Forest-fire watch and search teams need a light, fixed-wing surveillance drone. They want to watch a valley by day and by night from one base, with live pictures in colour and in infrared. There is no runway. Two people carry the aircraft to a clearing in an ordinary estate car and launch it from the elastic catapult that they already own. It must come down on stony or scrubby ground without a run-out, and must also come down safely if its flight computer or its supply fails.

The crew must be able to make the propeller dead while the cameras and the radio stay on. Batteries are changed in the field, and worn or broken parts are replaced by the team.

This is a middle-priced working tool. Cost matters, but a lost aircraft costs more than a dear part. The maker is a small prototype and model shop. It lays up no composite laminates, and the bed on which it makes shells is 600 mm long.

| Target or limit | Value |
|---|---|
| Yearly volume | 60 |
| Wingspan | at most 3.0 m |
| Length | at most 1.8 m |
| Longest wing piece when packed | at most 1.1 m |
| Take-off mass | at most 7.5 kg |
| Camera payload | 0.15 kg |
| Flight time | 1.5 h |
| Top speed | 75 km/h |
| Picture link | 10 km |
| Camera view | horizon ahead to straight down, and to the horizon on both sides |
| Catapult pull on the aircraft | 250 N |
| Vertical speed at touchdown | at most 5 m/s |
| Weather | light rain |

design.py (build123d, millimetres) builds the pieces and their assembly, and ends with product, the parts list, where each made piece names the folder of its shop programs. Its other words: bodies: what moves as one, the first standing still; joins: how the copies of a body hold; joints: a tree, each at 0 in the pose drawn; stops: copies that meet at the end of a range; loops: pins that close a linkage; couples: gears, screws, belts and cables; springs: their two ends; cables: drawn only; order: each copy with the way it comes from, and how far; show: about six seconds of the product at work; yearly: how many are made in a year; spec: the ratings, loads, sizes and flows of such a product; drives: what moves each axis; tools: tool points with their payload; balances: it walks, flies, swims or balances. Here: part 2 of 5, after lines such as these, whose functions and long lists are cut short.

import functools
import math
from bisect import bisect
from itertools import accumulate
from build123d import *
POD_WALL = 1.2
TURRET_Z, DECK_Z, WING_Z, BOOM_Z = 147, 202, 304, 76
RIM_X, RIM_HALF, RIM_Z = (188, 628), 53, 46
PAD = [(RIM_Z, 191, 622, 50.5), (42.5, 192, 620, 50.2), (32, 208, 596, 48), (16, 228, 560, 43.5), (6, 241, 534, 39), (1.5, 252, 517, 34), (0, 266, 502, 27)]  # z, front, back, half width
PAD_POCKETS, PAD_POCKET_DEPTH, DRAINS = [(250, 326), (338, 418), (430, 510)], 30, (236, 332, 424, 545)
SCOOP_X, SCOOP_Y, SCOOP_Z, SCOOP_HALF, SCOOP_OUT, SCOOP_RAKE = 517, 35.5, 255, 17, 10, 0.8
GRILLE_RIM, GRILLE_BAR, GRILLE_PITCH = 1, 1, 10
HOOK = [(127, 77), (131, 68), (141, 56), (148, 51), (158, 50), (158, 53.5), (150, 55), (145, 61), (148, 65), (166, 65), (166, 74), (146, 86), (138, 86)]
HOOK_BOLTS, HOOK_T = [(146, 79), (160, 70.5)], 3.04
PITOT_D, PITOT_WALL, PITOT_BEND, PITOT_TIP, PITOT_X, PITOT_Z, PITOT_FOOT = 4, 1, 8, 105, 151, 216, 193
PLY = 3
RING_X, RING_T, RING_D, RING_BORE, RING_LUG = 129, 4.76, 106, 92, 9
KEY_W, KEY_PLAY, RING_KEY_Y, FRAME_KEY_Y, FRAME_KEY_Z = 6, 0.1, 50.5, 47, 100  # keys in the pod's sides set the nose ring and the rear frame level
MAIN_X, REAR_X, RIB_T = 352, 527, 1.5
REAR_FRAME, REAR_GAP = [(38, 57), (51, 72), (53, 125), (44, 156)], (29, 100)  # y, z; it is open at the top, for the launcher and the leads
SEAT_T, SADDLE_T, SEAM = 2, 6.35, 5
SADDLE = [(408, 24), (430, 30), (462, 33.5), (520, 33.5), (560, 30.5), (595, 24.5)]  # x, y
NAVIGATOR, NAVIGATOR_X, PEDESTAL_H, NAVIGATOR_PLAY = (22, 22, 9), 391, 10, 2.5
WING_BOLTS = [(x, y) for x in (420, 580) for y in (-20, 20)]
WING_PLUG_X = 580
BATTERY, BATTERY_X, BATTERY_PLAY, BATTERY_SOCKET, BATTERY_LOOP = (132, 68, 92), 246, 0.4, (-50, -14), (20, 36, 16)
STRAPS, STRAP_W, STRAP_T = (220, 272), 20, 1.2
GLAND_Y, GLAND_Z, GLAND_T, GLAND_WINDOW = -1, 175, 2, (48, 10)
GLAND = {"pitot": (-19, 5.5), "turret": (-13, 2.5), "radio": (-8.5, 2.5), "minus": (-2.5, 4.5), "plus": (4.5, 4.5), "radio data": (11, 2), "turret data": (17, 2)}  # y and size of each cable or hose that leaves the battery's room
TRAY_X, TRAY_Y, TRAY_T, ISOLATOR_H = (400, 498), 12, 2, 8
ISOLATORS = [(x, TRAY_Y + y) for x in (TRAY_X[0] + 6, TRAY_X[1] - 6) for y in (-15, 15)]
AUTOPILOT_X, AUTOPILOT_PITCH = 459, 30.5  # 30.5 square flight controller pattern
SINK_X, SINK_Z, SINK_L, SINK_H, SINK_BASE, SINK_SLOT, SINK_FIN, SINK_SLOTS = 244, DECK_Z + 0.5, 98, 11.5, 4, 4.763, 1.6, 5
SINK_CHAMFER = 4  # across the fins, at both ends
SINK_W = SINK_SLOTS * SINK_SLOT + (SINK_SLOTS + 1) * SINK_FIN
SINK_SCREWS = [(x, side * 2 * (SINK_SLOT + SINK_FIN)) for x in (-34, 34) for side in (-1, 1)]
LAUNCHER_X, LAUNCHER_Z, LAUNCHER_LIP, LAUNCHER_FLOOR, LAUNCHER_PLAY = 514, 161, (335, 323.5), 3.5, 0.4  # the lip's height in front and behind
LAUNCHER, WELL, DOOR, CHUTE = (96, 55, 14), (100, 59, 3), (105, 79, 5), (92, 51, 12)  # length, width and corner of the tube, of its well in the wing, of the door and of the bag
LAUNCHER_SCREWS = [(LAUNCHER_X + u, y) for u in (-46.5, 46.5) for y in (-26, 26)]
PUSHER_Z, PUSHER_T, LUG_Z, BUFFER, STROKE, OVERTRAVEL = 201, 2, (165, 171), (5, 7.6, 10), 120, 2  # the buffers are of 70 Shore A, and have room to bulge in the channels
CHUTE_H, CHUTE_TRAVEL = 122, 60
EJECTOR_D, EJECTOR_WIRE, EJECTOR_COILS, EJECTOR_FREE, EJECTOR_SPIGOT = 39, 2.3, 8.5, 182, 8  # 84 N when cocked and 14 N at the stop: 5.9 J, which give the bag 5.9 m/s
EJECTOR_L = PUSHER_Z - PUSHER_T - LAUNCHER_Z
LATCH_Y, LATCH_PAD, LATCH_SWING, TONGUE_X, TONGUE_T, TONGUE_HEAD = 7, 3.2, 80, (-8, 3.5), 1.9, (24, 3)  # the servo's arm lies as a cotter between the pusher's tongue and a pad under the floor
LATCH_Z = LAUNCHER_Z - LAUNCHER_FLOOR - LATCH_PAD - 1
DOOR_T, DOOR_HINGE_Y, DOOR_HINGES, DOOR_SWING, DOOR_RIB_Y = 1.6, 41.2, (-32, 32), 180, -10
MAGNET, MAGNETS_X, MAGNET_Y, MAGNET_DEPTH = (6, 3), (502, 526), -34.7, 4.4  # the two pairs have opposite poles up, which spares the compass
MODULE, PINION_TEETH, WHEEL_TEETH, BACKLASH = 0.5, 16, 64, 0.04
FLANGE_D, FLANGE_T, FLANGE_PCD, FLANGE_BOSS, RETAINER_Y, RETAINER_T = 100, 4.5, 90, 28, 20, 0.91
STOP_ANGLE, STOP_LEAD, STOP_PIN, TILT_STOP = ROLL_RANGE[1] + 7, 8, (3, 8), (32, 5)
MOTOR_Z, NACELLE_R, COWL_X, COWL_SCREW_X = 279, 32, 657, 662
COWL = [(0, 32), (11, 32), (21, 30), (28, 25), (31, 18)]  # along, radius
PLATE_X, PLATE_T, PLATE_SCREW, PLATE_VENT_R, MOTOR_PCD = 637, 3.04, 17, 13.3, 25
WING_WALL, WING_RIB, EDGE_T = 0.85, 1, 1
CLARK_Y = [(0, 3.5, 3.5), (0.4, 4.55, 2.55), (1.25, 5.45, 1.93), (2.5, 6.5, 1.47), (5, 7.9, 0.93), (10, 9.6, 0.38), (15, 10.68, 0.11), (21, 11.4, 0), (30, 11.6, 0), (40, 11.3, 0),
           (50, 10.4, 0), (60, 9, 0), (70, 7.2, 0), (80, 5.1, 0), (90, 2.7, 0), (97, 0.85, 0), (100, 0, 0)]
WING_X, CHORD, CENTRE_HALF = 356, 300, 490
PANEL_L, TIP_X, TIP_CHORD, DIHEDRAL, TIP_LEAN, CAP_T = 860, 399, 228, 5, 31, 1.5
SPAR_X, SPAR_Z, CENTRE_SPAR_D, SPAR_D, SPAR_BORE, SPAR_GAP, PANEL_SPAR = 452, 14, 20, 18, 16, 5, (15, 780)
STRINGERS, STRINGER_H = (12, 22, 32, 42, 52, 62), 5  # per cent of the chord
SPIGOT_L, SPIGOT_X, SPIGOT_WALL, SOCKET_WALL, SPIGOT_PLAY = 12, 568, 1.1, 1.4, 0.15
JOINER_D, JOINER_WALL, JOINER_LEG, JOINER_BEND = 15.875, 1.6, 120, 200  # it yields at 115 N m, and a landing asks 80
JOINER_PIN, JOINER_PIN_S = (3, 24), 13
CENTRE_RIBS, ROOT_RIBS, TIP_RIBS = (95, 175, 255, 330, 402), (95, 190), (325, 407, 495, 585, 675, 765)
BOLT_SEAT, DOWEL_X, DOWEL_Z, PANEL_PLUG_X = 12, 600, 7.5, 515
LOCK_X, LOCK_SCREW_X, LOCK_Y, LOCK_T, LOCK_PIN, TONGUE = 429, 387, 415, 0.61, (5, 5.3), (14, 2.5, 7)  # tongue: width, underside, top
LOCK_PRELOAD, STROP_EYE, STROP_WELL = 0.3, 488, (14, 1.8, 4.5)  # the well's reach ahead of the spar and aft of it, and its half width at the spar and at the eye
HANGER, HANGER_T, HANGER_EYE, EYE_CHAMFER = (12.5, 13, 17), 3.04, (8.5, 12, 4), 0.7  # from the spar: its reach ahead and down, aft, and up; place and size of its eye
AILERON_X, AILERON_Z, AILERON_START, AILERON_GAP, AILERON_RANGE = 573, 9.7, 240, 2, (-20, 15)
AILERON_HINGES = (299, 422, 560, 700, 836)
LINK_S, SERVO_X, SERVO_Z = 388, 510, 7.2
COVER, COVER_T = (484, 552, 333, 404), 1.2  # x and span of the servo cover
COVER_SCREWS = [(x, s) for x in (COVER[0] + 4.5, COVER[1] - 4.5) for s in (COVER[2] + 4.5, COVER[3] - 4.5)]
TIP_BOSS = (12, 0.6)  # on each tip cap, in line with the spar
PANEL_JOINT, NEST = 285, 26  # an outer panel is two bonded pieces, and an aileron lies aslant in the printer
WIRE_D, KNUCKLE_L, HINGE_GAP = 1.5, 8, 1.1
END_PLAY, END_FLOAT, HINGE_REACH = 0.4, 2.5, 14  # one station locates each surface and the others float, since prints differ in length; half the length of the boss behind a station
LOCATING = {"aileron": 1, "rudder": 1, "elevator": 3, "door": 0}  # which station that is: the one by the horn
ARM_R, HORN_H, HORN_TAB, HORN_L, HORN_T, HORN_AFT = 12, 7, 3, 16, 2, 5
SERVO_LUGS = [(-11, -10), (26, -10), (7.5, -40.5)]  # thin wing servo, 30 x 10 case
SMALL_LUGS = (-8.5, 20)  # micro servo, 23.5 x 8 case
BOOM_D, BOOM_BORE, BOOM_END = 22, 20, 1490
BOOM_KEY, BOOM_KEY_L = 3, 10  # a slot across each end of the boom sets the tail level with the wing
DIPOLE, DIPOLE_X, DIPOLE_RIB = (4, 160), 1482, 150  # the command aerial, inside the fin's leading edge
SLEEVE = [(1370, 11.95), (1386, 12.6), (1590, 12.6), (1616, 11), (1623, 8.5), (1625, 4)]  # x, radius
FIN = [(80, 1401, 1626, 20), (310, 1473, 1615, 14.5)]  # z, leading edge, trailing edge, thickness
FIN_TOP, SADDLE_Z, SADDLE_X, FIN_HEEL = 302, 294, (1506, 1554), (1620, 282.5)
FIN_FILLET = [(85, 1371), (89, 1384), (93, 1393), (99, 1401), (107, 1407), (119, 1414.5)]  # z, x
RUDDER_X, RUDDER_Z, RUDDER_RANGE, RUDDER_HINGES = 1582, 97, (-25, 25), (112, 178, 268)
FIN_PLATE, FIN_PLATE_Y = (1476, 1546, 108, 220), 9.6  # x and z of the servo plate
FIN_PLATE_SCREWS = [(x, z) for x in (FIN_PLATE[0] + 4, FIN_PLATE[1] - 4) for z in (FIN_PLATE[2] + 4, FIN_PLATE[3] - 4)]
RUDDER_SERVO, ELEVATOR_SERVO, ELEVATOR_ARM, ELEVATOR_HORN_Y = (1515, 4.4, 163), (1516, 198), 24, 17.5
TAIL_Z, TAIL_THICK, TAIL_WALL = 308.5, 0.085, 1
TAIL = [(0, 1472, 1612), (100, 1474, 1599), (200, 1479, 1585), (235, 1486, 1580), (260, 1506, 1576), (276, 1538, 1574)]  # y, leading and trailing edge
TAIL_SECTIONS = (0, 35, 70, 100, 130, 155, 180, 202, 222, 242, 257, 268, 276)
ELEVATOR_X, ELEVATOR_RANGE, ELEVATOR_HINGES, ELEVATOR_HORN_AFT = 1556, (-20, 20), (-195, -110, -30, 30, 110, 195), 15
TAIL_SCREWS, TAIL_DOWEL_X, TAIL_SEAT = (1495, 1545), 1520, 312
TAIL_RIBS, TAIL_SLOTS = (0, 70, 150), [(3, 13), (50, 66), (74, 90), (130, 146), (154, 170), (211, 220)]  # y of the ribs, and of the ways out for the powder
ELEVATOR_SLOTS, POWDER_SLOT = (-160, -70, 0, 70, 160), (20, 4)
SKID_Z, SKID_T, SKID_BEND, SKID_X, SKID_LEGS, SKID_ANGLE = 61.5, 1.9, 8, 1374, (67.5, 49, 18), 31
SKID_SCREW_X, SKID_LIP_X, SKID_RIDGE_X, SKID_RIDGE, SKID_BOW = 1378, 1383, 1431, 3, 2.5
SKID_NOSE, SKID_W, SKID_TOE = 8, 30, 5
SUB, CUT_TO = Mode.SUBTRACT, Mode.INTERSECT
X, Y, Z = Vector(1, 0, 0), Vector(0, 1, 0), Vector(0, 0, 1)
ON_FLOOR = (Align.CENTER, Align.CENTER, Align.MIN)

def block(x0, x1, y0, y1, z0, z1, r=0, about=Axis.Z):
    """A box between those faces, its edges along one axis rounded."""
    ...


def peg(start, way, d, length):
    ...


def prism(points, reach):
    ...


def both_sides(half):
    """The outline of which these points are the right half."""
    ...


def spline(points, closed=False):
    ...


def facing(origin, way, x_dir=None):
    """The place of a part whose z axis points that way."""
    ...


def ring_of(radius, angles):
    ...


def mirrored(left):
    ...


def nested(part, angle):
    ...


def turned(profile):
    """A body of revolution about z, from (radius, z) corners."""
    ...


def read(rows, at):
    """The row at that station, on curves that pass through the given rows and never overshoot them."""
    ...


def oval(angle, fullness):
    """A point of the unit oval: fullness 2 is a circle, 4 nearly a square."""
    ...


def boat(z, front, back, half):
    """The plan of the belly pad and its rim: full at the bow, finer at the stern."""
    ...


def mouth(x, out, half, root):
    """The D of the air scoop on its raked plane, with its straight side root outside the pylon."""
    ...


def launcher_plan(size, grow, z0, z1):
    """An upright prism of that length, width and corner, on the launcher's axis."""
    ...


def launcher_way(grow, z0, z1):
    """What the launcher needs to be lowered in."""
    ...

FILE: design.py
def make_pusher_tongue():
    """Its head lies flush in the pusher, and its jaw hooks under the latch servo's arm. The origin is on the spring's axis, in the top edge."""
    (back, front), (width, depth), jaw = TONGUE_X, TONGUE_HEAD, LATCH_Z - 1 - PUSHER_Z
    mouth_top = jaw + 2 + OVERTRAVEL + 0.5
    with BuildPart() as tongue:
        with BuildSketch() as flat:
            Polygon((-width / 2, 0), (-width / 2, -depth), (back, -depth), (back, jaw - 4), (back + 3, jaw - 7), (front - 3, jaw - 7), (front, jaw - 4), (front, jaw), (-front, jaw),
                    (-front, mouth_top), (front, mouth_top + 1), (front, -depth), (width / 2, -depth), (width / 2, 0), align=None)
            fillet([corner for corner in flat.vertices() if abs(corner.Y + depth) > 0.01], 0.5)
        extrude(amount=TONGUE_T)
    return tongue.part


def make_pusher_buffer():
    return make_module(BUFFER, 1)


def make_ejector_spring():
    return make_tube(EJECTOR_D - 2 * EJECTOR_WIRE, EJECTOR_D, EJECTOR_L)


# ---- Cowl, pad and fittings

def make_motor_cowl():
    with BuildPart() as cowl:
        with BuildSketch(Plane.XZ):
            with BuildLine():
                outside = [(r, x) for x, r in COWL]
                inside = [(r - POD_WALL * math.cos(a), x - POD_WALL * math.sin(a)) for (x, r), a in zip(COWL, (0, 0, 0.4, 0.95, 1.3))]
                for side in (outside, inside):
                    Line(side[:2])
                    Spline(side[1:], tangents=((0, 1), (-0.96, 0.27)))
                Line(outside[0], inside[0])
                Line(outside[-1], inside[-1])
            make_face()
        revolve(axis=Axis.Z)
        add(peg((0, -40, COWL_SCREW_X - COWL_X), Y, 2.5, 80), mode=SUB)
    return cowl.part


def make_inlet_grille():
    """A rim and two bars, which leave 180 mm2 open."""
    opening = Solid.extrude(Face(mouth(SCOOP_X - 1, SCOOP_OUT - 0.1 - GRILLE_RIM, SCOOP_HALF - 0.6 - GRILLE_RIM, 0.1 + GRILLE_RIM)), X * 6)
    bars = [block(0, 999, -99, 0, z - GRILLE_BAR / 2, z + GRILLE_BAR / 2) for z in (SCOOP_Z - GRILLE_PITCH / 2, SCOOP_Z + GRILLE_PITCH / 2)]
    with BuildPart() as grille:
        extrude(Face(mouth(SCOOP_X + 0.6, SCOOP_OUT - 0.1, SCOOP_HALF - 0.15, 0.1)), amount=1.8, dir=X)
        add(opening.cut(*bars), mode=SUB)
    return grille.part


def pad_body():
    return Solid.make_loft([boat(*row) for row in PAD[1:]]).fuse(Solid.make_loft([boat(*row) for row in PAD[:2]], True))


def pad_pockets():
    """Drafted pockets from above, with shallow drain channels across the pad between and beyond them."""
    out = []
    for x0, x1 in PAD_POCKETS:
        with BuildPart() as pocket:
            with BuildSketch(Plane.XY.offset(RIM_Z + 1)):
                with Locations(((x0 + x1) / 2, 0)):
                    RectangleRounded(x1 - x0, 62, 12)
            extrude(amount=-PAD_POCKET_DEPTH - 1, taper=6)
            fillet(pocket.edges().group_by(Axis.Z)[0], 4)
        out.append(pocket.part)
    return out + [peg((x, -70, RIM_Z + 1), Y, 8, 140) for x in DRAINS]


def make_belly_pad():
    with BuildPart() as pad:
        add(pad_body())
        add(pad_pockets(), mode=SUB)
    return pad.part


def make_launch_hook():
    with BuildPart() as hook:
        with BuildSketch() as flat:
            Polygon(*HOOK, align=None)
            fillet(flat.vertices(), 1.5)
            with Locations(*HOOK_BOLTS):
                Circle(1.7, mode=SUB)
        extrude(amount=HOOK_T)
    return hook.part


def make_pitot_tube():
    run, drop = PITOT_X - PITOT_TIP, PITOT_Z - PITOT_FOOT + 4
    with BuildPart() as tube:
        with BuildLine():
            FilletPolyline((0, 0, 0), (run, 0, 0), (run, 0, -drop), radius=PITOT_BEND)
        with BuildSketch(Plane.YZ):
            Circle(PITOT_D / 2)
            Circle(PITOT_D / 2 - PITOT_WALL, mode=SUB)
        sweep()
    return tube.part


def make_heat_sink():
    with BuildPart() as sink:
        Box(SINK_L, SINK_W, SINK_H, align=ON_FLOOR)
        chamfer(sink.edges().filter_by(Axis.Y).group_by(Axis.Z)[-1], SINK_CHAMFER)
        with Locations((0, 0, SINK_BASE)):
            with GridLocations(0, SINK_SLOT + SINK_FIN, 1, SINK_SLOTS):
                Box(SINK_L + 2, SINK_SLOT, SINK_H, align=ON_FLOOR, mode=SUB)
        with Locations(*SINK_SCREWS):
            Hole(1.5)
    return sink.part


# ---- Frames and floors, cut flat

TURRET_SCREWS, TURRET_DOWEL = ring_of(FLANGE_PCD / 2, (45, 135, 225, 315)), (FLANGE_PCD / 2, 0)


def plate(outline, thickness, corner, holes=(), windows=()):
    """A flat piece from its outline, with round holes (u, v, d) and windows (u, v, width, height, corner)."""
    with BuildPart() as piece:
        with BuildSketch() as flat:
            Polygon(*outline, align=None)
            fillet(flat.vertices(), corner)
            for u, v, d in holes:
                with Locations((u, v)):
                    Circle(d / 2, mode=SUB)
            for u, v, width, height, r in windows:
                with Locations((u, v)):
                    RectangleRounded(width, height, r, mode=SUB)
        extrude(amount=thickness, dir=Z)
    return piece.part


def make_nose_ring():
    """As on the flange, +x points down. Four lugs are tapped for the turret's screws, and the fifth takes its dowel."""
    with BuildPart() as ring:
        with BuildSketch() as flat:
            Circle(RING_D / 2)
            Circle(RING_BORE / 2, mode=SUB)
            with Locations(*TURRET_SCREWS, TURRET_DOWEL):
                Circle(RING_LUG / 2)
            fillet([corner for corner in flat.vertices() if abs(corner.center().length - RING_BORE / 2) < 0.01 and abs(corner.Y) > 1], 4)
            with Locations(*TURRET_SCREWS):
                Circle(1.5, mode=SUB)
            with Locations(TURRET_DOWEL):
                Circle(STOP_PIN[0] / 2 + 0.05, mode=SUB)
            with GridLocations(0, 2 * RING_KEY_Y + KEY_W, 1, 2):
                Rectangle(KEY_W, KEY_W, mode=SUB)
        extrude(amount=RING_T)
    return ring.part


def make_main_frame():
    return plate([(-54, 60), (54, 60), (54, 191), (-54, 191)], PLY, 25, (), [(GLAND_Y, GLAND_Z, *GLAND_WINDOW, 4)])


def make_cable_gland():
    """A foam pad over the main frame's window. A knife slits it to each hole, so that plugs needn't pass through"""
    u, v = (size / 2 + 5 for size in GLAND_WINDOW)
    return plate([(GLAND_Y + a * u, GLAND_Z + b * v) for a, b in ((-1, -1), (1, -1), (1, 1), (-1, 1))], GLAND_T, 6, [(y, GLAND_Z, d) for y, d in GLAND.values()])


def make_rear_frame():
    outline = [(y, z) for z, y in both_sides([(z, y) for y, z in [*REAR_FRAME, (REAR_GAP[0], REAR_FRAME[-1][1]), REAR_GAP]])]
    with BuildPart() as frame:
        add(plate(outline, PLY, 6, [(0, BOOM_Z, BOOM_D + 0.2)]))
        add([block(side * (BOOM_BORE / 2 - 1), side * BOOM_D, BOOM_Z - BOOM_KEY / 2, BOOM_Z + BOOM_KEY / 2, 0, PLY) for side in (-1, 1)])  # the boom's slot stops on these
        add([block(side * FRAME_KEY_Y, side * 80, FRAME_KEY_Z - KEY_W / 2, FRAME_KEY_Z + KEY_W / 2, 0, PLY) for side in (-1, 1)], mode=SUB)
    return frame.part


def make_battery_floor():
    front = BATTERY_X - BATTERY[0] / 2
    slots = [(x, side * (BATTERY[1] + STRAP_T) / 2, STRAP_W + 2, 3, 1) for x in STRAPS for side in (-1, 1)]
    return plate(both_sides([(front, 30), (front + 20, 42), (MAIN_X - 1, 42)]), PLY, 4, (), slots + [(x, 0, 34, 40, 8) for x in STRAPS])


def make_avionics_tray():
    holes = [(x, y - TRAY_Y, 3.4) for x, y in ISOLATORS] + [(AUTOPILOT_X + u * AUTOPILOT_PITCH / 2, v * AUTOPILOT_PITCH / 2, 3.4) for u in (-1, 1) for v in (-1, 1)]
    return plate(both_sides([(TRAY_X[0], 21), (TRAY_X[1], 21)]), TRAY_T, 5, holes)


def make_wing_saddle():
    with BuildPart() as saddle:
        add(plate(both_sides(SADDLE), SADDLE_T, 4, [(x, y, 6) for x, y in WING_BOLTS] + [(x, y, 3) for x, y in LAUNCHER_SCREWS],
                  [(WING_PLUG_X, 0, 16.4, 8.4, 0.5), (443, 0, 22, 42, 6)]))
        add(launcher_way(0.3, -1, SADDLE_T + 1), mode=SUB)
    return saddle.part


def make_motor_plate():
    with BuildPart() as piece:
        with BuildSketch() as flat:
            Circle(NACELLE_R - 4)
            Rectangle(46, 43, mode=CUT_TO)
            fillet(flat.vertices(), 2)
            Circle(4.5, mode=SUB)
            with GridLocations(2 * PLATE_SCREW, 2 * PLATE_SCREW, 2, 2):
                Circle(1.7, mode=SUB)
            with PolarLocations(MOTOR_PCD / 2, 4, 45):
                Circle(1.7, mode=SUB)
            with PolarLocations(PLATE_VENT_R, 4):
                Circle(5.1, mode=SUB)  # cooling air
            with Locations((0, -PLATE_VENT_R)):
                Rectangle(10.2, 10, align=(Align.CENTER, Align.MAX), mode=SUB)  # the motor's leads slip in from the edge, so that their plug needn't pass through
        extrude(amount=PLATE_T)
    return piece.part


# ---- Aerofoils and hinges

def aerofoil(upper, lower, place, wall=0.0, last=None):
    """The outline through two rows of (along, height) points; with a wall, the room inside it as far as that last point."""
    points = [*upper[::-1], *lower[1:]]
    ticks = [math.copysign(math.sqrt(u - upper[0][0]), k - len(upper) + 1) for k, (u, v) in enumerate(points)]
    ticks = [t / ticks[-1] for t in ticks]
    if wall:
        inner = []
        for k in range(1, len(points) - 1):
            a, b = ticks[k] - ticks[k - 1], ticks[k + 1] - ticks[k]
            du, dv = ((points[k + 1][i] - points[k][i]) * a / b + (points[k][i] - points[k - 1][i]) * b / a for i in (0, 1))
            inner.append((points[k][0] - wall * dv / math.hypot(du, dv), points[k][1] + wall * du / math.hypot(du, dv)))
        drop = len(upper) - 2 - last
        points, ticks = inner[drop:len(inner) - drop], ticks[1 + drop:len(ticks) - 1 - drop]
    spots = [Vector(place(u, v)) for u, v in points]
    return Wire([Edge.make_spline(spots, parameters=ticks), Edge.make_line(spots[-1], spots[0])])


def wing_plan(span):
    """Leading edge and chord, so far out along an outer panel."""
    return WING_X + (TIP_X - WING_X) * span / PANEL_L, CHORD + (TIP_CHORD - CHORD) * span / PANEL_L


def wing_height(span, x):
    front, chord = wing_plan(span)
    return read(CLARK_Y, 100 * (x - front) / chord)[0] * chord / 100 + EDGE_T * (x - front) / chord


def wing_section(span, y, wall=0.0, last=len(CLARK_Y) - 2):
    front, chord = wing_plan(span)
    upper = [(front + p * chord / 100, top * chord / 100 + EDGE_T * p / 100) for p, top, _ in CLARK_Y]
    lower = [(front + p * chord / 100, under * chord / 100) for p, _, under in CLARK_Y]
    return aerofoil(upper, lower, lambda x, z: (x, y, z), wall, last)


def tail_section(front, back, thick, place, wall=0.0, last=9):
    """A symmetric NACA four-digit section with a blunt edge."""
    shares = [(1 - math.cos(k * math.pi / 12)) / 2 for k in range(13)]
    half = lambda f: 5 * thick * (0.2969 * math.sqrt(f) - 0.126 * f - 0.3516 * f ** 2 + 0.2843 * f ** 3 - 0.1036 * f ** 4) + EDGE_T * f / 2
    return aerofoil(*([(front + f * (back - front), side * half(f)) for f in shares] for side in (1, -1)), place, wall, last)


def wing_rib(span, y, thick=WING_RIB, back=None):
    """A rib, larger than the skin, with its lightening windows."""
    front, chord = wing_plan(span)
    windows = []
    for x0, x1 in ((front + 0.05 * chord, SPAR_X - 14), (SPAR_X + 14, 556), (562, front + 0.87 * chord)):
        x1 = min(x1, back or x1)
        if x1 - x0 > 15:
            tops = [(x, wing_height(span, x) - 4) for x in (x1 + (x0 - x1) * k / 3 for k in range(4))]
            windows.append(prism([(x, y - 9, z) for x, z in [(x0, 5), (x1, 4), *tops]], Y * 18))
    return block(340, 670, y - thick / 2, y + thick / 2, -5, 45).cut(*windows)


def stringers(*ends):
    """Blades under the top skin, from one (span, y) to the other. They keep it from buckling between the ribs."""
    def blade(share, span, y):
        front, chord = wing_plan(span)
        x = front + share * chord / 100
        foot = wing_height(span, x) - STRINGER_H
        return Wire.make_polygon([(x + side * WING_WALL / 2, y, z) for side, z in ((-1, foot), (1, foot), (1, 45), (-1, 45))])

    return [Solid.make_loft([blade(share, *end) for end in ends], True) for share in STRINGERS]


def knuckles(at, way, stations, locating, r, moving):
    """For one leaf of a hinge: its own knuckles, and the notches that clear those of the other leaf, with the wire's hole."""
    sides = [(s, 1 if k % 2 == moving else -1, END_PLAY if k == locating else END_FLOAT) for k, s in enumerate(stations)]
    own = [peg(at + way * (s + side * play / 2), way * side, 2 * r, KNUCKLE_L) for s, side, play in sides]
    notches = [peg(at + way * (s + side * play / 2), way * -side, 2 * r + 0.8, KNUCKLE_L + 2 * play) for s, side, play in sides]
    return own, notches + [peg(at + way * (stations[0] - HINGE_REACH - 1), way, WIRE_D + 0.3, stations[-1] - stations[0] + 2 * HINGE_REACH + 2)]


def make_wire(length, d=WIRE_D):
    with BuildPart() as wire:
        Cylinder(d / 2, length, align=ON_FLOOR)
    return wire.part


WIRE_OUT = KNUCKLE_L + END_FLOAT  # beyond the first and the last station
HINGE_WIRES = {name: stations[-1] - stations[0] + 2 * WIRE_OUT for name, stations in (("aileron", AILERON_HINGES), ("elevator", ELEVATOR_HINGES), ("rudder", RUDDER_HINGES), ("door", DOOR_HINGES))}


def make_aileron_wire():
    return make_wire(HINGE_WIRES["aileron"])


def make_elevator_wire():
    return make_wire(HINGE_WIRES["elevator"])


def make_rudder_wire():
    return make_wire(HINGE_WIRES["rudder"])


def make_door_wire():
    return make_wire(HINGE_WIRES["door"])


def make_control_horn():
    """The clevis pin goes through the origin; the tab, toward +y, is bonded into the surface."""
    with BuildPart() as horn:
        with BuildSketch() as flat:
            Polygon((-2.6, -2.6), (2, -2.6), (HORN_L - 2.6, HORN_H - 0.5), (HORN_L - 2.6, HORN_H + HORN_TAB), (-2.6, HORN_H + HORN_TAB), align=None)
            fillet(flat.vertices().group_by(Axis.Y)[0], 2.4)
            Circle(0.85, mode=SUB)
        extrude(amount=HORN_T)
    return horn.part


def horn_slot(place):
    return block(-2.7, HORN_L - 2.5, 0, HORN_H + HORN_TAB, -0.1, HORN_T + 0.1).moved(place)


# ---- Wing. The left pieces are drawn with their flat underside on z = 0 and their root at y = 0; the right ones mirror them.

PANEL = {side: Pos(0, side * CENTRE_HALF, WING_Z) * Rot(side * DIHEDRAL, 0, 0) for side in (-1, 1)}
LEVEL = Rot(DIHEDRAL, 0, 0)  # takes what is level in the aircraft into the left outer panel's frame
AILERON_AXIS = Vector(AILERON_X, 0, AILERON_Z)


def aileron_horn(side):
    return Plane((AILERON_X + HORN_AFT, side * LINK_S + HORN_T / 2, -HORN_H), x_dir=X, z_dir=-Y).location


def strop_well(grow=0.0):
    """The parachute's hanger sits on the spar here, and the strop leaves its eye."""
    reach, half, wide = STROP_WELL
    slot = block(SPAR_X - reach - grow, SPAR_X + reach, -half - grow, 1, POD_WALL - 2 * grow, 45)
    return slot.fuse(block(SPAR_X + 4 - grow, SPAR_X + reach, -wide - grow, 1, SPAR_Z + 6 - grow, 45))


def make_parachute_hanger():
    """It is threaded on the spar and bonded, square to the well's floor. Its eye is over the centre of gravity, so that the aircraft hangs level"""
    (reach, aft, top), (u, _, d) = HANGER, HANGER_EYE
    with BuildPart() as hanger:
        add(plate([(-reach, -reach), (aft, -reach), (aft, top), (u - d, top), (-reach, reach - d)], HANGER_T, 4, [(0, 0, CENTRE_SPAR_D + 0.2), HANGER_EYE]))
        chamfer([edge for edge in hanger.edges().filter_by(GeomType.CIRCLE) if edge.radius < d / 2 + 0.01], EYE_CHAMFER)  # so that it doesn't cut the strop
    return hanger.part


def wing_middle(down=0.0):
    return Solid.make_loft([wing_section(0, y) for y in (60, -60)], True).moved(Pos(0, 0, -down))


def over_the_door(grow, depth):
    """What lies in the door's plan, from that depth under the wing's top upward."""
    return launcher_plan(DOOR, grow, 15, 45).cut(wing_middle(depth))

# The hinge lies along the wing's top, so that the door can fold right over
DOOR_SLOPE = Vector(20, 0, wing_height(0, LAUNCHER_X + 10) - wing_height(0, LAUNCHER_X - 10)).normalized()
DOOR_HINGE = facing((LAUNCHER_X, DOOR_HINGE_Y, wing_height(0, LAUNCHER_X)), DOOR_SLOPE.cross(Y), DOOR_SLOPE)
MAGNET_FACES = [Vector(x, MAGNET_Y, wing_height(0, x) - MAGNET_DEPTH) for x in MAGNETS_X]


def navigator_well(grow=0.0):
    """The satellite receiver stands in it, and sees the sky through the top skin."""
    x, y = (size / 2 + NAVIGATOR_PLAY + grow for size in NAVIGATOR[:2])
    return block(NAVIGATOR_X - x, NAVIGATOR_X + x, -y, y, -2, PEDESTAL_H + NAVIGATOR[2] + NAVIGATOR_PLAY + grow, 2 + grow)


@functools.cache
def centre_panel():
    """The left one, with all that both have in common."""
    end, (tongue_w, tongue_z0, tongue_z1) = -CENTRE_HALF, TONGUE
    ribs = [wing_rib(0, -s) for s in CENTRE_RIBS] + [wing_rib(0, 0, 2.4), wing_rib(0, WING_BOLTS[0][1], 3)]
    ribs += [block(WING_BOLTS[0][0], SPAR_X, WING_BOLTS[0][1] - 2, WING_BOLTS[0][1] + 2, -5, 45), strop_well(POD_WALL), navigator_well(WING_RIB), *stringers((0, 0), (0, end))]  # the first is a web from spar to front bolt
    ribs += [launcher_plan(WELL, 1.5, -5, 45), launcher_plan((DOOR[0] + 4, 2 * DOOR_HINGE_Y + 8, DOOR[2]), 0, 15, 45).cut(wing_middle(DOOR_T + 2))]  # the launcher's well, and the ledge of its door
    ribs += [block(340, 670, end - 1, end + 1.5, -5, 45).cut(*[peg((x, end - 5, z), Y, d, 9) for x, z, d in ((395, 15, 18), (485, 16, 22), (550, 12, 16), (625, 4.7, 4.5))])]
    ribs += [peg((SPAR_X, y, SPAR_Z), Y, CENTRE_SPAR_D + 3, 14) for y in (end, -24)] + [block(DOWEL_X - 4.5, DOWEL_X + 4.5, end, end + 17, -1, 30), block(PANEL_PLUG_X - 10, PANEL_PLUG_X + 10, end, end + 9, SPAR_Z - 6, SPAR_Z + 6)]
    ribs += [peg((x, y, -1), Z, 14, 45) for x, y in WING_BOLTS if y < 0] + [block(WING_PLUG_X - 10, WING_PLUG_X + 10, -6, 1, -1, 5)]
    ribs += [block(LOCK_X - tongue_w / 2 - 1.6, LOCK_X + tongue_w / 2 + 1.6, end, -LOCK_Y + 13.5, -1, tongue_z1 + 1.6), peg((LOCK_SCREW_X, -LOCK_Y, -1), Z, 8, 9)]
    with BuildPart() as panel:
        add(Solid.make_loft([wing_section(0, y) for y in (0, end)], True))
        add(Solid.make_loft([wing_section(0, y, WING_WALL) for y in (5, end - 0.5)], True).cut(*ribs), mode=SUB)
        add(peg((LOCK_SCREW_X, -LOCK_Y, LOCK_PRELOAD), Z, 7, 2.5))
        add([strop_well(), navigator_well(), launcher_plan(WELL, 0, -5, 45), over_the_door(0.4, DOOR_T + 0.2)], mode=SUB)
        add([peg((SPAR_X, 1, SPAR_Z), -Y, CENTRE_SPAR_D + 0.2, CENTRE_HALF + 2), peg((DOWEL_X, end, DOWEL_Z), Y, 5.3, 19), block(PANEL_PLUG_X - 8.2, PANEL_PLUG_X + 8.2, end, end + 12, SPAR_Z - 4.2, SPAR_Z + 4.2),
             block(LOCK_X - tongue_w / 2 - 0.3, LOCK_X + tongue_w / 2 + 0.3, end, -LOCK_Y + 15, tongue_z0 - 0.3, tongue_z1 + 0.3), peg((LOCK_X, -LOCK_Y, -1), Z, LOCK_PIN[0] + 0.3, 4),
             peg((LOCK_SCREW_X, -LOCK_Y, 0), Z, 4, 6.5), block(WING_PLUG_X - 8.2, WING_PLUG_X + 8.2, -4.2, 1, -1, 11)], mode=SUB)
        add([peg((x, y, -1), Z, 6.6, BOLT_SEAT + 2).fuse(peg((x, y, BOLT_SEAT), Z, 11, 30)) for x, y in WING_BOLTS if y < 0], mode=SUB)
    return panel.part


def make_left_centre_panel():
    d, height = MAGNET
    with BuildPart() as panel:
        add(centre_panel())
        add([peg(face - Z * (height + 1), Z, d + 4, height + 2.5) for face in MAGNET_FACES])
        add([peg(face, way, size, depth) for face in MAGNET_FACES for way, size, depth in ((Z, d + 2.6, 6), (-Z, d + 0.2, height))], mode=SUB)
    return panel.part


def make_right_centre_panel():
    own, notches = knuckles(Vector(), X, DOOR_HINGES, LOCATING["door"], 2.2, 0)
    with BuildPart() as panel:
        add(centre_panel().mirror(Plane.XZ))
        add([knuckle.moved(DOOR_HINGE) for knuckle in own])
        add([notch.moved(DOOR_HINGE) for notch in notches], mode=SUB)
        add(block(DOOR_HINGES[0] + WIRE_OUT, DOOR_HINGES[1] - WIRE_OUT, -3, 0, -WIRE_D / 2 - 0.15, 2).moved(DOOR_HINGE), mode=SUB)  # between the knuckles the wire lies open
    return panel.part


def make_parachute_door():
    """A piece of the wing's top"""
    (d, height), reach = MAGNET, CHUTE[0] / 2 - CHUTE[2]
    own, notches = knuckles(Vector(), X, DOOR_HINGES, LOCATING["door"], 2.2, 1)
    straps = [block(box.min.X, box.max.X, -6, 0, -1.9, 0) for box in (knuckle.bounding_box() for knuckle in own)]
    with BuildPart() as door:
        add(over_the_door(0, DOOR_T) & wing_middle())
        add(block(LAUNCHER_X - reach, LAUNCHER_X + reach, DOOR_RIB_Y - 1, DOOR_RIB_Y + 1, PUSHER_Z + CHUTE_H + 0.5 - WING_Z, 45) & wing_middle(DOOR_T / 2))  # it holds the bag down, and is pushed far from the hinge
        add([peg(face, Z, d + 2, height + 0.6) for face in MAGNET_FACES] + [part.moved(DOOR_HINGE) for part in own + straps])
        add([peg(face, Z, d + 0.2, height) for face in MAGNET_FACES] + [notch.moved(DOOR_HINGE) for notch in notches], mode=SUB)
    return door.part


@functools.cache
def panel_loft(wall=0.0):
    return Solid.make_loft([wing_section(s, -s, wall) for s in (-6 - 5 * bool(wall), PANEL_L + 30 + 5 * bool(wall))], True)


def inboard_of_tip(back=0.0):
    """All that lies inboard of the leaning tip face, or of a face so far inside it."""
    lean = math.tan(math.radians(TIP_LEAN))
    return prism([(300, 20, -10), (300, -PANEL_L + back + 10 * lean, -10), (300, -PANEL_L + back - 45 * lean, 45), (300, 20, 45)], X * 400)


def panel_lap(rows, back):
    """The wing's section at the joint of root and tip panel, from (span beyond the joint, depth under the skin) rows."""
    return Solid.make_loft([wing_section(PANEL_JOINT + s, -PANEL_JOINT - s, wall, 13) for s, wall in rows], True) & block(300, back, -999, 0, -10, 50)


def panel_spigot():
    """It enters the tip panel's socket with a tapered end, and sets that panel's twist."""
    outside = SOCKET_WALL + SPIGOT_PLAY
    bore = panel_lap([(s, outside + SPIGOT_WALL) for s in (-2, SPIGOT_L + 1)], SPIGOT_X - SPIGOT_WALL)
    return panel_lap([(-1, outside), (SPIGOT_L - 2, outside), (SPIGOT_L, outside + 0.3)], SPIGOT_X).cut(bore)


@functools.cache
def make_left_root_panel():
    level = lambda solid: solid.moved(LEVEL)
    tongue_w, tongue_z0, tongue_z1 = TONGUE
    reach, (pin_d, pin_l) = CENTRE_HALF - LOCK_Y, JOINER_PIN
    pin_slot = lambda grow: block(SPAR_X - pin_l / 2 - 0.1 - grow, SPAR_X + pin_l / 2 + 0.1 + grow, 5, -JOINER_PIN_S - pin_d / 2 - grow, SPAR_Z - pin_d / 2 - 0.1 - grow, SPAR_Z + pin_d / 2 + 0.1 + grow)
    ribs = [wing_rib(s, -s) for s in ROOT_RIBS] + [wing_rib(PANEL_JOINT, -PANEL_JOINT, 3, 564), block(AILERON_X - HINGE_GAP - WING_WALL, 700, -999, -AILERON_START + POD_WALL, -10, 50)]
    ribs += [level(block(340, 670, -1.5, 20, -5, 45).cut(*[peg((x, -5, z), Y, d, 30) for x, z, d in ((395, 15, 18), (485, 16, 22), (550, 12, 16), (625, 4.7, 4.5))]))]
    ribs += [*stringers((-2, 2), (PANEL_JOINT, -PANEL_JOINT)), pin_slot(1.5)]
    ribs += [peg((SPAR_X, 2, SPAR_Z), -Y, SPAR_D + 3, PANEL_SPAR[0] + 17), level(block(DOWEL_X - 4.5, DOWEL_X + 4.5, -17, 0, -5, 30)), level(block(PANEL_PLUG_X - 10, PANEL_PLUG_X + 10, -7, 0, SPAR_Z - 6, SPAR_Z + 6)),
             level(block(LOCK_X - tongue_w / 2, LOCK_X + tongue_w / 2, -20, 0, -5, tongue_z1 + 1))]
    with BuildPart() as panel:
        add(panel_loft() & block(300, 700, -PANEL_JOINT, 20, -10, 50).cut(level(block(200, 800, 0, 50, -30, 70)), block(AILERON_X - HINGE_GAP, 800, -999, -AILERON_START, -30, 70)))
        add(panel_loft(WING_WALL).cut(*ribs), mode=SUB)
        add(panel_spigot())
        add(pin_slot(0), mode=SUB)  # the joiner's pin stops in it, with the kink upright
        add(level(prism([(LOCK_X - tongue_w / 2, y, z) for y, z in [(-1, tongue_z0), (reach + 7, tongue_z0), (reach + 13, tongue_z1 - 1), (reach + 13, tongue_z1), (-1, tongue_z1)]], X * tongue_w)))  # the lock's tongue, with a lead-in
        add([peg((SPAR_X, 5, SPAR_Z), -Y, SPAR_D + 0.2, 300), level(peg((LOCK_X, reach, 0), Z, LOCK_PIN[0] + 0.3, 9)), level(peg((DOWEL_X, 1, DOWEL_Z), -Y, 5.2, 20)),
             level(block(PANEL_PLUG_X - 8.2, PANEL_PLUG_X + 8.2, -10, 1, SPAR_Z - 4.2, SPAR_Z + 4.2))], mode=SUB)
    return panel.part


def tip_panel_box():
    return block(300, AILERON_X - HINGE_GAP, -999, -PANEL_JOINT, -10, 50)


def aileron_box(grow=0.0):
    nose = [(2.3, -AILERON_Z - 1), (HINGE_GAP, -4), (HINGE_GAP, 3), (3.4, 11), (100, 11), (100, -AILERON_Z - 1)]
    return prism([(AILERON_X + u + grow, -AILERON_START - AILERON_GAP - grow, AILERON_Z + v) for u, v in nose], Y * -700)


@functools.cache
def make_left_tip_panel():
    x0, x1, s0, s1 = COVER
    ribs = [wing_rib(s, -s, back=564) for s in TIP_RIBS] + [block(AILERON_X - HINGE_GAP - WING_WALL, 700, -999, 0, -10, 50)]
    ribs += [block(AILERON_X - 4, 700, -s - HINGE_REACH, -s + HINGE_REACH, -10, 50) for s in AILERON_HINGES] + [wing_rib(PANEL_JOINT + SPIGOT_L / 2, -PANEL_JOINT - SPIGOT_L / 2, SPIGOT_L + 3.5, 564)]
    ribs += [block(x0 - 1.5, x1 + 1.5, -s1 - 1.5, -s0 + 1.5, -1, COVER_T + 1.2)] + [peg((x, -s, 0), Z, 5.6, 8) for x, s in COVER_SCREWS]
    own, notches = knuckles(AILERON_AXIS, -Y, AILERON_HINGES, LOCATING["aileron"], 2.2, 0)
    with BuildPart() as panel:
        add(panel_loft() & (tip_panel_box() & inboard_of_tip(CAP_T)))
        add(panel_loft(WING_WALL).cut(*ribs), mode=SUB)
        add(panel_lap([(s, SOCKET_WALL) for s in (-1, SPIGOT_L + 0.5)], SPIGOT_X + SPIGOT_PLAY), mode=SUB)  # the socket for the root panel's spigot
        add(own)
        add(notches + [peg((SPAR_X, 0, SPAR_Z), -Y, SPAR_D + 0.3, PANEL_SPAR[1] + 9)], mode=SUB)
        add([block(x0 - 0.3, x1 + 0.3, -s1 - 0.3, -s0 + 0.3, -1, COVER_T, 4.3), block(x0 + 8.5, x1 - 8.5, -s1 + 8, -s0 + 7, 0, 5, 2)] + [peg((x, -s, 0), Z, 1.8, 9) for x, s in COVER_SCREWS], mode=SUB)
    return panel.part


@functools.cache
def left_aileron():
    ribs = [block(500, 700, -s - 0.5, -s + 0.5, -10, 50) for s in (335, 490, 630, 770)] + [block(500, AILERON_X + 4.4, -s - HINGE_REACH, -s + HINGE_REACH, -10, 50) for s in AILERON_HINGES]
    ribs += [block(500, AILERON_X + HORN_AFT + HORN_L, -LINK_S - 3, -LINK_S + 3, -10, HORN_TAB + 1.5), block(500, 700, -LINK_S - 0.6, -LINK_S + 0.6, -10, 50)]
    own, notches = knuckles(AILERON_AXIS, -Y, AILERON_HINGES, LOCATING["aileron"], 2.2, 1)
    with BuildPart() as aileron:
        add(panel_loft() & (aileron_box() & inboard_of_tip(CAP_T)))
        add((panel_loft(WING_WALL) & aileron_box(0.9)).cut(*ribs), mode=SUB)
        add(own)
        add(notches + [horn_slot(aileron_horn(-1)), peg((AILERON_X + 17, -AILERON_START + 1, 5.2), -Y, 5, 120), peg((AILERON_X + 25, -360, 4.2), -Y, 4.5, 450)], mode=SUB)  # ways out for the powder
    return aileron.part


def tip_cap(skin_box, room_box):
    """The leaning end plate, with a plug that enters the skin."""
    with BuildPart() as cap:
        add(panel_loft() & (skin_box & inboard_of_tip()).cut(inboard_of_tip(CAP_T)))
        add(panel_loft(WING_WALL + 0.25) & (room_box & inboard_of_tip(CAP_T / 2)).cut(inboard_of_tip(CAP_T + 1.5)))
    return cap.part


def make_left_aileron():
    return nested(left_aileron(), NEST)


@functools.cache
def make_left_tip_cap():
    lean = math.radians(TIP_LEAN)
    out = Vector(0, -math.cos(lean), -math.sin(lean))
    with BuildPart() as cap:
        add(tip_cap(tip_panel_box(), block(415, AILERON_X - 6, -999, 0, -10, 50)))
        add(peg(Vector(SPAR_X, -PANEL_L - SPAR_Z * math.tan(lean), SPAR_Z) + out * TIP_BOSS[1], -out, TIP_BOSS[0], TIP_BOSS[1] + 0.5))
    return cap.part


@functools.cache
def make_left_aileron_cap():
    return tip_cap(aileron_box(), block(AILERON_X + 6, AILERON_X + 36, -999, 0, -10, 50))


def make_left_servo_cover():
    x0, x1, s0, s1 = COVER
    with BuildPart() as cover:
        add(block(x0, x1, -s1, -s0, 0, COVER_T, 4))
        for x, half, depth in ((x0 + 5, 1.5, 0.4), (x0 + 15, 4.6, 9.6), (x1 - 0.01, 4.6, 10.2)):  # the blister over arm and rod
            with BuildSketch(Plane.YZ.offset(x)):
                with Locations((-LINK_S, (0.6 - depth) / 2)):
                    RectangleRounded(2 * half, depth + 0.6, 0.3 * min(half * 2, depth + 0.6))
        loft(ruled=True)
        add([peg((SERVO_X + u, -LINK_S - v, 0.5), Z, 5.4, SERVO_Z - 1.25) for u, v in SERVO_LUGS])
        add(block(x0 + 16, x1 + 1, -LINK_S - 3.1, -LINK_S + 3.1, -8.5, 5, 1.5, Axis.X), mode=SUB)
        add([peg((SERVO_X + u, -LINK_S - v, 0.85), Z, 1.8, 9) for u, v in SERVO_LUGS] + [peg((x, -s, -1), Z, 2.5, 4) for x, s in COVER_SCREWS], mode=SUB)
    return cover.part


def make_right_root_panel():
    return mirrored(make_left_root_panel())


def make_right_tip_panel():
    return mirrored(make_left_tip_panel())


def make_right_aileron():
    return nested(left_aileron().mirror(Plane.XZ), -NEST)


def make_right_tip_cap():
    return mirrored(make_left_tip_cap())


def make_right_aileron_cap():
    return mirrored(make_left_aileron_cap())


def make_right_servo_cover():
    return mirrored(make_left_servo_cover())


KINK = SPAR_Z * math.tan(math.radians(DIHEDRAL / 2))  # how far from each panel's origin the spars' axes meet
JOINER_HOLE = (X * (JOINER_PIN_S - KINK)).rotate(Axis.Y, -DIHEDRAL)


def make_wing_joiner():
    """The kink is at the origin; the inboard leg lies along -x."""
    tilt = math.radians(DIHEDRAL)
    with BuildPart() as joiner:
        with BuildLine():
            FilletPolyline((-JOINER_LEG, 0, 0), (0, 0, 0), (JOINER_LEG * math.cos(tilt), 0, JOINER_LEG * math.sin(tilt)), radius=JOINER_BEND)
        with BuildSketch(Plane.YZ.offset(-JOINER_LEG)):
            Circle(JOINER_D / 2)
            Circle(JOINER_D / 2 - JOINER_WALL, mode=SUB)
        sweep()
        add(peg(JOINER_HOLE - Y * JOINER_D, Y, JOINER_PIN[0] + 0.1, 2 * JOINER_D), mode=SUB)  # on the neutral axis
    return joiner.part


def make_lock_leaf():
    with BuildPart() as leaf:
        with BuildSketch() as flat:
            with Locations(((LOCK_SCREW_X - LOCK_X) / 2, 0)):
                SlotCenterToCenter(LOCK_X - LOCK_SCREW_X, 7.5)
            with Locations((1, 0)):
                SlotCenterToCenter(8, 13)  # a finger lifts it here
            with Locations((0, 0), (LOCK_SCREW_X - LOCK_X, 0)):
                Circle(1.6, mode=SUB)
        extrude(amount=LOCK_T)
    return leaf.part


def lock_pin_section():
    r, h = LOCK_PIN[0] / 2, LOCK_PIN[1]
    return [(1.5, 0), (r, 0), (r, h - 0.4), (r - 0.4, h), (1.5, h)]


def make_lock_pin():
    return turned(lock_pin_section())


# ---- Tail

RUDDER_AXIS, ELEVATOR_AXIS = Vector(RUDDER_X, 0, 0), Vector(ELEVATOR_X, 0, TAIL_Z)
RUDDER_HORN = Plane((RUDDER_X + HORN_AFT, 11, RUDDER_SERVO[2] + HORN_T / 2), x_dir=X, z_dir=-Z).location
DIPOLE_TOP, DIPOLE_WAY = Vector(DIPOLE_X, 0, FIN_TOP - 2), Vector(FIN[0][1] - FIN[1][1], 0, FIN[0][0] - FIN[1][0]).normalized()
ELEVATOR_HORN = Plane((ELEVATOR_X + ELEVATOR_HORN_AFT, ELEVATOR_HORN_Y + HORN_T / 2, TAIL_Z - 10), x_dir=X, z_dir=-Y).location


@functools.cache
def fin_loft(wall=0.0):
    return Solid.make_loft([tail_section(front, back, thick, lambda x, y: (x, y, z), wall, 10) for z, front, back, thick in FIN], True)


def under_fin_top(down=0.0):
    """All that lies under the fin's top, which falls aft so that the elevator clears it."""
    corners = [(1300, 0), (1300, FIN_TOP - down), (SADDLE_X[0] - down, FIN_TOP - down), (SADDLE_X[0] - down, SADDLE_Z - down), (SADDLE_X[1], SADDLE_Z - down), (FIN_HEEL[0], FIN_HEEL[1] - down), (1650, FIN_HEEL[1] - down), (1650, 0)]
    return prism([(x, -30, z) for x, z in corners], Y * 60)


def sleeve(rows):
    with BuildPart() as body:
        with BuildSketch():
            Polygon((rows[0][0], 0), *rows, (rows[-1][0], 0), align=None)
        revolve(axis=Axis.X)
    return body.part.rotate(Axis.X, 160).moved(Pos(0, 0, BOOM_Z))


def skid_plan():
    """The right edge of the skid, seen from above, as (x, y) from its nose."""
    base, leg, toe = SKID_LEGS
    heel, ridge = base + leg * math.cos(math.radians(SKID_ANGLE)), SKID_RIDGE_X - SKID_X
    return [(0, SKID_NOSE / 2), (SKID_LIP_X - SKID_X, SKID_NOSE / 2), (ridge - 1, SKID_W / 2), (ridge + SKID_RIDGE, SKID_W / 2), (heel - 3, SKID_TOE / 2), (heel + toe, SKID_TOE / 2)]


def skid_fairing():
    """Its body, and the room in it. The leaf's nose bears down on the lip, its middle bows into the hollow, and the ridge takes its push."""
    under, roof, end, side = SKID_Z - SKID_T, SKID_Z + 1.5, SKID_RIDGE_X + SKID_RIDGE + 1, 0.5 + POD_WALL
    nose, wide, sole, hollow = SKID_NOSE / 2, SKID_W / 2, under - 5, under - SKID_BOW
    rows = [(SKID_X - 3, 2, roof - 3), (SKID_X, nose + side + 0.6, sole), (SKID_LIP_X, nose + side + 0.6, sole), (SKID_LIP_X + 12, nose + side + 3.2, hollow - POD_WALL), (SKID_RIDGE_X - 2, wide + side, hollow - POD_WALL), (end, wide + side, under - 2)]
    body = Solid.make_loft([Wire.make_polygon([(x, y, z) for z, y in both_sides([(low, half - 1), (low + 1, half), (roof + 1, half), (BOOM_Z - 5, min(half, 10.5))])]) for x, half, low in rows], True)
    plan = [(SKID_X - 0.5, nose + 0.3), (SKID_LIP_X, nose + 0.3), (SKID_RIDGE_X - 1, wide + 0.5), (end + 1, wide + 0.5)]
    height = [(SKID_X - 1, under), (SKID_LIP_X, under), (SKID_LIP_X + 5, hollow), (SKID_RIDGE_X - 6, hollow), (SKID_RIDGE_X, under - 0.2), (end + 1, under - 0.2),
              (end + 1, SKID_Z + 1.5), (SKID_RIDGE_X + 1, SKID_Z), (SKID_RIDGE_X - SKID_RIDGE, SKID_Z), (SKID_RIDGE_X - SKID_RIDGE - 4, roof), (SKID_X - 1, roof)]
    room = prism([(x, y, 0) for x, y in both_sides(plan)], Z * 99) & prism([(x, -30, z) for x, z in height], Y * 60)
    return body, room.fuse(peg((SKID_SCREW_X, 0, sole - 1), Z, 4, under - sole + 2))


def make_fin():
    x0, x1, z0, z1 = FIN_PLATE
    root = Solid.make_loft([Wire([spline([((x + 1432 + u * (1432 - x)) / 2, v * (4.6 - 0.04 * (z - 85)), z) for u, v in (oval(k * math.pi / 6, 2) for k in range(12))], closed=True)]) for z, x in FIN_FILLET], True)
    ribs = [block(1300, 1700, -20, 20, z, z + WING_RIB).cut(*[block(a, b, -half, half, 0, 400, half - 0.5) for a, b, half in ((x + 22, x + 60, 4.5), (x + 66, 1556, 3.5))]) for z, x in ((104, 1412), (228, 1447))]
    ribs += [block(RUDDER_X - HINGE_GAP - WING_WALL, 1700, -20, 20, 0, 400), block(1462, 1463, -20, 20, 0, 228).cut(*[peg((1400, 0, z), X, 9, 99) for z in (97, 130, 165, 200)]), peg((1300, 0, BOOM_Z), X, BOOM_D + 2.6, BOOM_END - 1298)]
    ribs += [block(RUDDER_X - 4, 1700, -20, 20, z - HINGE_REACH, z + HINGE_REACH) for z in RUDDER_HINGES] + [block(x - 4.5, x + 4.5, -20, 20, z, 400) for x, z in ((TAIL_SCREWS[0], FIN_TOP - 9), (TAIL_DOWEL_X, SADDLE_Z - 7), (TAIL_SCREWS[1], SADDLE_Z - 9))]
    ribs += [peg((x, 2.5, z), Y, 5.6, 10) for x, z in FIN_PLATE_SCREWS] + [peg(DIPOLE_TOP - DIPOLE_WAY * 4, DIPOLE_WAY, DIPOLE[0] + 3, 14), block(1300, 1441, -20, 20, DIPOLE_RIB, DIPOLE_RIB + WING_RIB)]
    socket = peg((1300, 0, BOOM_Z), X, BOOM_D + 0.2, BOOM_END - 1300).cut(
        *[block(BOOM_END - BOOM_KEY_L + 0.5, 1700, side * (BOOM_BORE / 2 - 0.4), side * BOOM_D, BOOM_Z - BOOM_KEY / 2, BOOM_Z + BOOM_KEY / 2) for side in (-1, 1)])
    land = block(x0, x1, 2, FIN_PLATE_Y, z0, z1, 4, Axis.Y)
    hollow = sleeve([(BOOM_END + 1, 10), (BOOM_END + 4, 11.6), (1590, 11.6), (1615, 10), (1621, 7.8)])
    own, notches = knuckles(RUDDER_AXIS, Z, RUDDER_HINGES, LOCATING["rudder"], 2.2, 0)
    fairing, skid_room = skid_fairing()
    with BuildPart() as fin:
        add((fin_loft() & under_fin_top()).cut(block(RUDDER_X - HINGE_GAP, 1700, -20, 20, RUDDER_Z - 0.8, 400)))
        add(sleeve(SLEEVE))
        add(root)
        add([land, fairing])
        add((fin_loft(WING_WALL) & under_fin_top(1.2)).cut(*ribs), mode=SUB)
        add(hollow, mode=SUB)
        add(own)
        add(notches + [socket, peg(DIPOLE_TOP - DIPOLE_WAY * 5, DIPOLE_WAY, DIPOLE[0] + 0.3, DIPOLE[1] + 6), block(x0 + 6.5, x1 - 6.5, 0, 20, z0 + 6.5, z1 - 6.5, 3, Axis.Y)], mode=SUB)
        add(peg((BOOM_END - 1, 0, BOOM_Z), X, BOOM_BORE - 1, 6), mode=SUB)
        add([peg((x, 2, z), Y, 1.8, 11) for x, z in FIN_PLATE_SCREWS] + [skid_room], mode=SUB)
        add([peg((TAIL_SCREWS[0], 0, FIN_TOP), -Z, 5, 8), peg((TAIL_SCREWS[1], 0, SADDLE_Z), -Z, 5, 8), peg((TAIL_DOWEL_X, 0, SADDLE_Z), -Z, 3.1, 5)], mode=SUB)
    return fin.part


def make_rudder():
    box = lambda wall: block(RUDDER_X + HINGE_GAP + 0.2 + wall, 1700, -20, 20, RUDDER_Z + wall, 400) & under_fin_top(wall * 1.1)
    horn_z = RUDDER_SERVO[2]
    ribs = [block(1500, RUDDER_X + 4.2, -20, 20, z - HINGE_REACH, z + HINGE_REACH) for z in RUDDER_HINGES] + [block(1500, RUDDER_X + HORN_AFT + HORN_L - 1, -20, 20, horn_z - 3, horn_z + 3)]
    own, notches = knuckles(RUDDER_AXIS, Z, RUDDER_HINGES, LOCATING["rudder"], 2.2, 1)
    with BuildPart() as rudder:
        add(fin_loft() & box(0))
        add((fin_loft(WING_WALL) & box(0.9)).cut(*ribs), mode=SUB)
        add(own)
        add(notches + [horn_slot(RUDDER_HORN)] + [peg((RUDDER_X, 0, z), X, 4.2, 4) for z in (132, 150, 200, 245)], mode=SUB)
    return rudder.part


@functools.cache
def tailplane_loft(wall=0.0):
    stations = TAIL_SECTIONS[:-4] if wall else TAIL_SECTIONS
    sections = []
    for y in sorted({side * y for y in stations for side in (-1, 1)}):
        front, back = read(TAIL, abs(y))
        sections.append(tail_section(front, back, TAIL_THICK * (back - front) + 0.5, lambda x, z: (x, y, TAIL_Z + z), wall))
    return Solid.make_loft(sections)


def make_tailplane():
    web = ELEVATOR_X - HINGE_GAP
    ribs = [block(web - WING_WALL, 1700, -300, 300, 290, 330)]
    for y in {side * y for y in TAIL_RIBS for side in (-1, 1)}:
        (front, back), half = read(TAIL, abs(y)), WING_RIB / 2 if y else WING_RIB
        window = TAIL_THICK * (back - front) / 5
        ribs.append(block(1400, 1700, y - half, y + half, 290, 330).cut(block(front + 14, web - 8, -300, 300, TAIL_Z - window, TAIL_Z + window, window - 0.2, Axis.Y)))
    slot = lambda y0, y1, high: block(web - 3, web + 1, y0, y1, TAIL_Z - high / 2, TAIL_Z + high / 2, 1.5, Axis.X)
    ribs += [block(ELEVATOR_X - 3.8, 1700, y - HINGE_REACH, y + HINGE_REACH, 290, 330) for y in ELEVATOR_HINGES] + [peg((x, 0, 290), Z, 11, 40) for x in (*TAIL_SCREWS, TAIL_DOWEL_X)]
    own, notches = knuckles(ELEVATOR_AXIS, Y, ELEVATOR_HINGES, LOCATING["elevator"], 2, 0)
    with BuildPart() as tailplane:
        add(tailplane_loft() & block(1400, web, -300, 300, 290, 330))
        add(block(TAIL_SCREWS[0] - 10, TAIL_SCREWS[1] + 7, -6.5, 6.5, FIN_TOP, TAIL_Z, 5))  # seat
        add(tailplane_loft(TAIL_WALL).cut(*ribs, block(TAIL_SCREWS[0] - 11, TAIL_SCREWS[1] + 8, -7.5, 7.5, 290, FIN_TOP + 2.5)), mode=SUB)
        add(own)
        add(notches + [slot(side * y0, side * y1, POWDER_SLOT[1]) for y0, y1 in TAIL_SLOTS for side in (-1, 1)], mode=SUB)  # each cell is blown through from end to end
        add([peg((x, 0, 290), Z, 4.5, 40).fuse(peg((x, 0, TAIL_SEAT), Z, 8.2, 9)) for x in TAIL_SCREWS] + [peg((TAIL_DOWEL_X, 0, FIN_TOP), Z, 3.3, 6)], mode=SUB)
    return tailplane.part


def make_elevator():
    nose, (long, high) = ELEVATOR_X + HINGE_GAP, (size / 2 for size in POWDER_SLOT)
    ribs = [block(1400, nose + 0.9, -300, 300, 290, 330), block(1400, 1700, ELEVATOR_HORN_Y - 3, ELEVATOR_HORN_Y + 3, 290, 330), block(1400, 1700, 180, 300, 290, 330), block(1400, 1700, -300, -180, 290, 330)]
    ribs += [block(1400, ELEVATOR_X + 3.8, y - HINGE_REACH, y + HINGE_REACH, 290, 330) for y in ELEVATOR_HINGES]
    own, notches = knuckles(ELEVATOR_AXIS, Y, ELEVATOR_HINGES, LOCATING["elevator"], 2, 1)
    with BuildPart() as elevator:
        add(tailplane_loft() & block(nose, 1700, -300, 300, 290, 330))
        add(tailplane_loft(WING_WALL).cut(*ribs), mode=SUB)
        add(own)
        add(notches + [horn_slot(ELEVATOR_HORN)] + [block(ELEVATOR_X, nose + 3, y - long, y + long, TAIL_Z - high, TAIL_Z + high, 1.5, Axis.X) for y in ELEVATOR_SLOTS], mode=SUB)
    return elevator.part


def make_tail_saddle():
    with BuildPart() as saddle:
        with BuildSketch():
            with Locations((sum(SADDLE_X) / 2, 0)):
                RectangleRounded(SADDLE_X[1] - SADDLE_X[0] - 1, 16, 6)
            with Locations((TAIL_SCREWS[1], 0)):
                Circle(2.25, mode=SUB)
            with Locations((TAIL_DOWEL_X, 0)):
                Circle(1.65, mode=SUB)
        extrude(amount=FIN_TOP - SADDLE_Z)
    return saddle.part


def make_fin_servo_plate():
    x0, x1, z0, z1 = FIN_PLATE
    (rx, ry, rz), (ex, ez), outer = RUDDER_SERVO, ELEVATOR_SERVO, FIN_PLATE_Y + COVER_T
    with BuildPart() as piece:
        add(block(x0, x1, FIN_PLATE_Y, outer, z0, z1, 4, Axis.Y))
        add([peg((rx - u, ry + 0.75, rz + v), Y, 5.4, outer - ry - 1) for u, v in SERVO_LUGS] + [peg((ex + u, FIN_PLATE_Y - 4.5, ez), Y, 5, 5) for u in SMALL_LUGS])
        add([block(rx - 12, x1 - 5, 0, 20, rz - 3.6, rz + 3.6, 2, Axis.Y), block(ex - 6.2, ex + 17.7, 0, 20, ez - 4.2, ez + 4.2)], mode=SUB)
        add([peg((rx - u, 0, rz + v), Y, 1.8, 20) for u, v in SERVO_LUGS] + [peg((ex + u, 0, ez), Y, 1.8, 20) for u in SMALL_LUGS] + [peg((x, 0, z), Y, 2.5, 20) for x, z in FIN_PLATE_SCREWS], mode=SUB)
    return piece.part


def make_tail_skid():
    """Its top face starts at the origin and runs along x."""
    base, leg, toe = SKID_LEGS
    c, s, lap = math.cos(math.radians(SKID_ANGLE)), math.sin(math.radians(SKID_ANGLE)), SKID_T * math.tan(math.radians(SKID_ANGLE / 2))
    top = [(0, 0), (base, 0), (base + leg * c, -leg * s), (base + leg * c + toe, -leg * s)]
    under = [(x - lap * (0 < k < 3), z - SKID_T) for k, (x, z) in enumerate(top)]
    with BuildPart() as skid:
        with BuildSketch(Plane.XZ) as side:
            Polygon(*under, *top[::-1], align=None)
            for corner, radius in ((top[1], SKID_BEND + SKID_T), (under[1], SKID_BEND), (top[2], SKID_BEND), (under[2], SKID_BEND + SKID_T)):
                fillet(side.vertices().sort_by_distance(corner)[0], radius)
        extrude(amount=SKID_W / 2, both=True)
        with BuildSketch() as plan:
            Polygon(*both_sides(skid_plan())[::-1], align=None)
            fillet([corner for end in (0, -1) for corner in plan.vertices().group_by(Axis.X)[end]], 2)
        extrude(amount=leg, both=True, mode=CUT_TO)
        with Locations((SKID_SCREW_X - SKID_X, 0)):
            Cylinder(1.8, 6, mode=SUB)  # the screw's tip stands in it, and only keeps the leaf from sliding out
    return skid.part


# ---- Turret

def gear_face(teeth):
    """Involute teeth of 20 degrees; one is centred on +x."""
    pitch = MODULE * teeth / 2
    base, tip, root = pitch * math.cos(math.radians(20)), pitch + MODULE, pitch - 1.25 * MODULE
    involute = lambda r: math.tan(math.acos(min(base / r, 1))) - math.acos(min(base / r, 1))
    half = lambda r: (math.pi * MODULE / 2 - BACKLASH) / (2 * pitch) + involute(pitch) - involute(r)
    spot = lambda r, a: Vector(r * math.cos(a), r * math.sin(a))
    edges = []
    for k in range(teeth):
        a, step = 2 * math.pi * k / teeth, 2 * math.pi / teeth
        edges += [Edge.make_three_point_arc(*(spot(r, a - half(r)) for r in (root, pitch, tip))), Edge.make_line(spot(tip, a - half(tip)), spot(tip, a + half(tip))),
                  Edge.make_three_point_arc(*(spot(r, a + half(r)) for r in (tip, pitch, root))), Edge.make_line(spot(root, a + half(root)), spot(root, a + step - half(root)))]
    return Face(Wire(edges))


def tooth_gaps(teeth, z, width):
    return Solid.extrude(Face(Wire.make_circle(MODULE * teeth), [gear_face(teeth).outer_wire()]).moved(Pos(0, 0, z - 0.01)), Z * (width + 0.02))


WHEEL_R, PINION_R = MODULE * (WHEEL_TEETH + 2) / 2, MODULE * (PINION_TEETH + 2) / 2
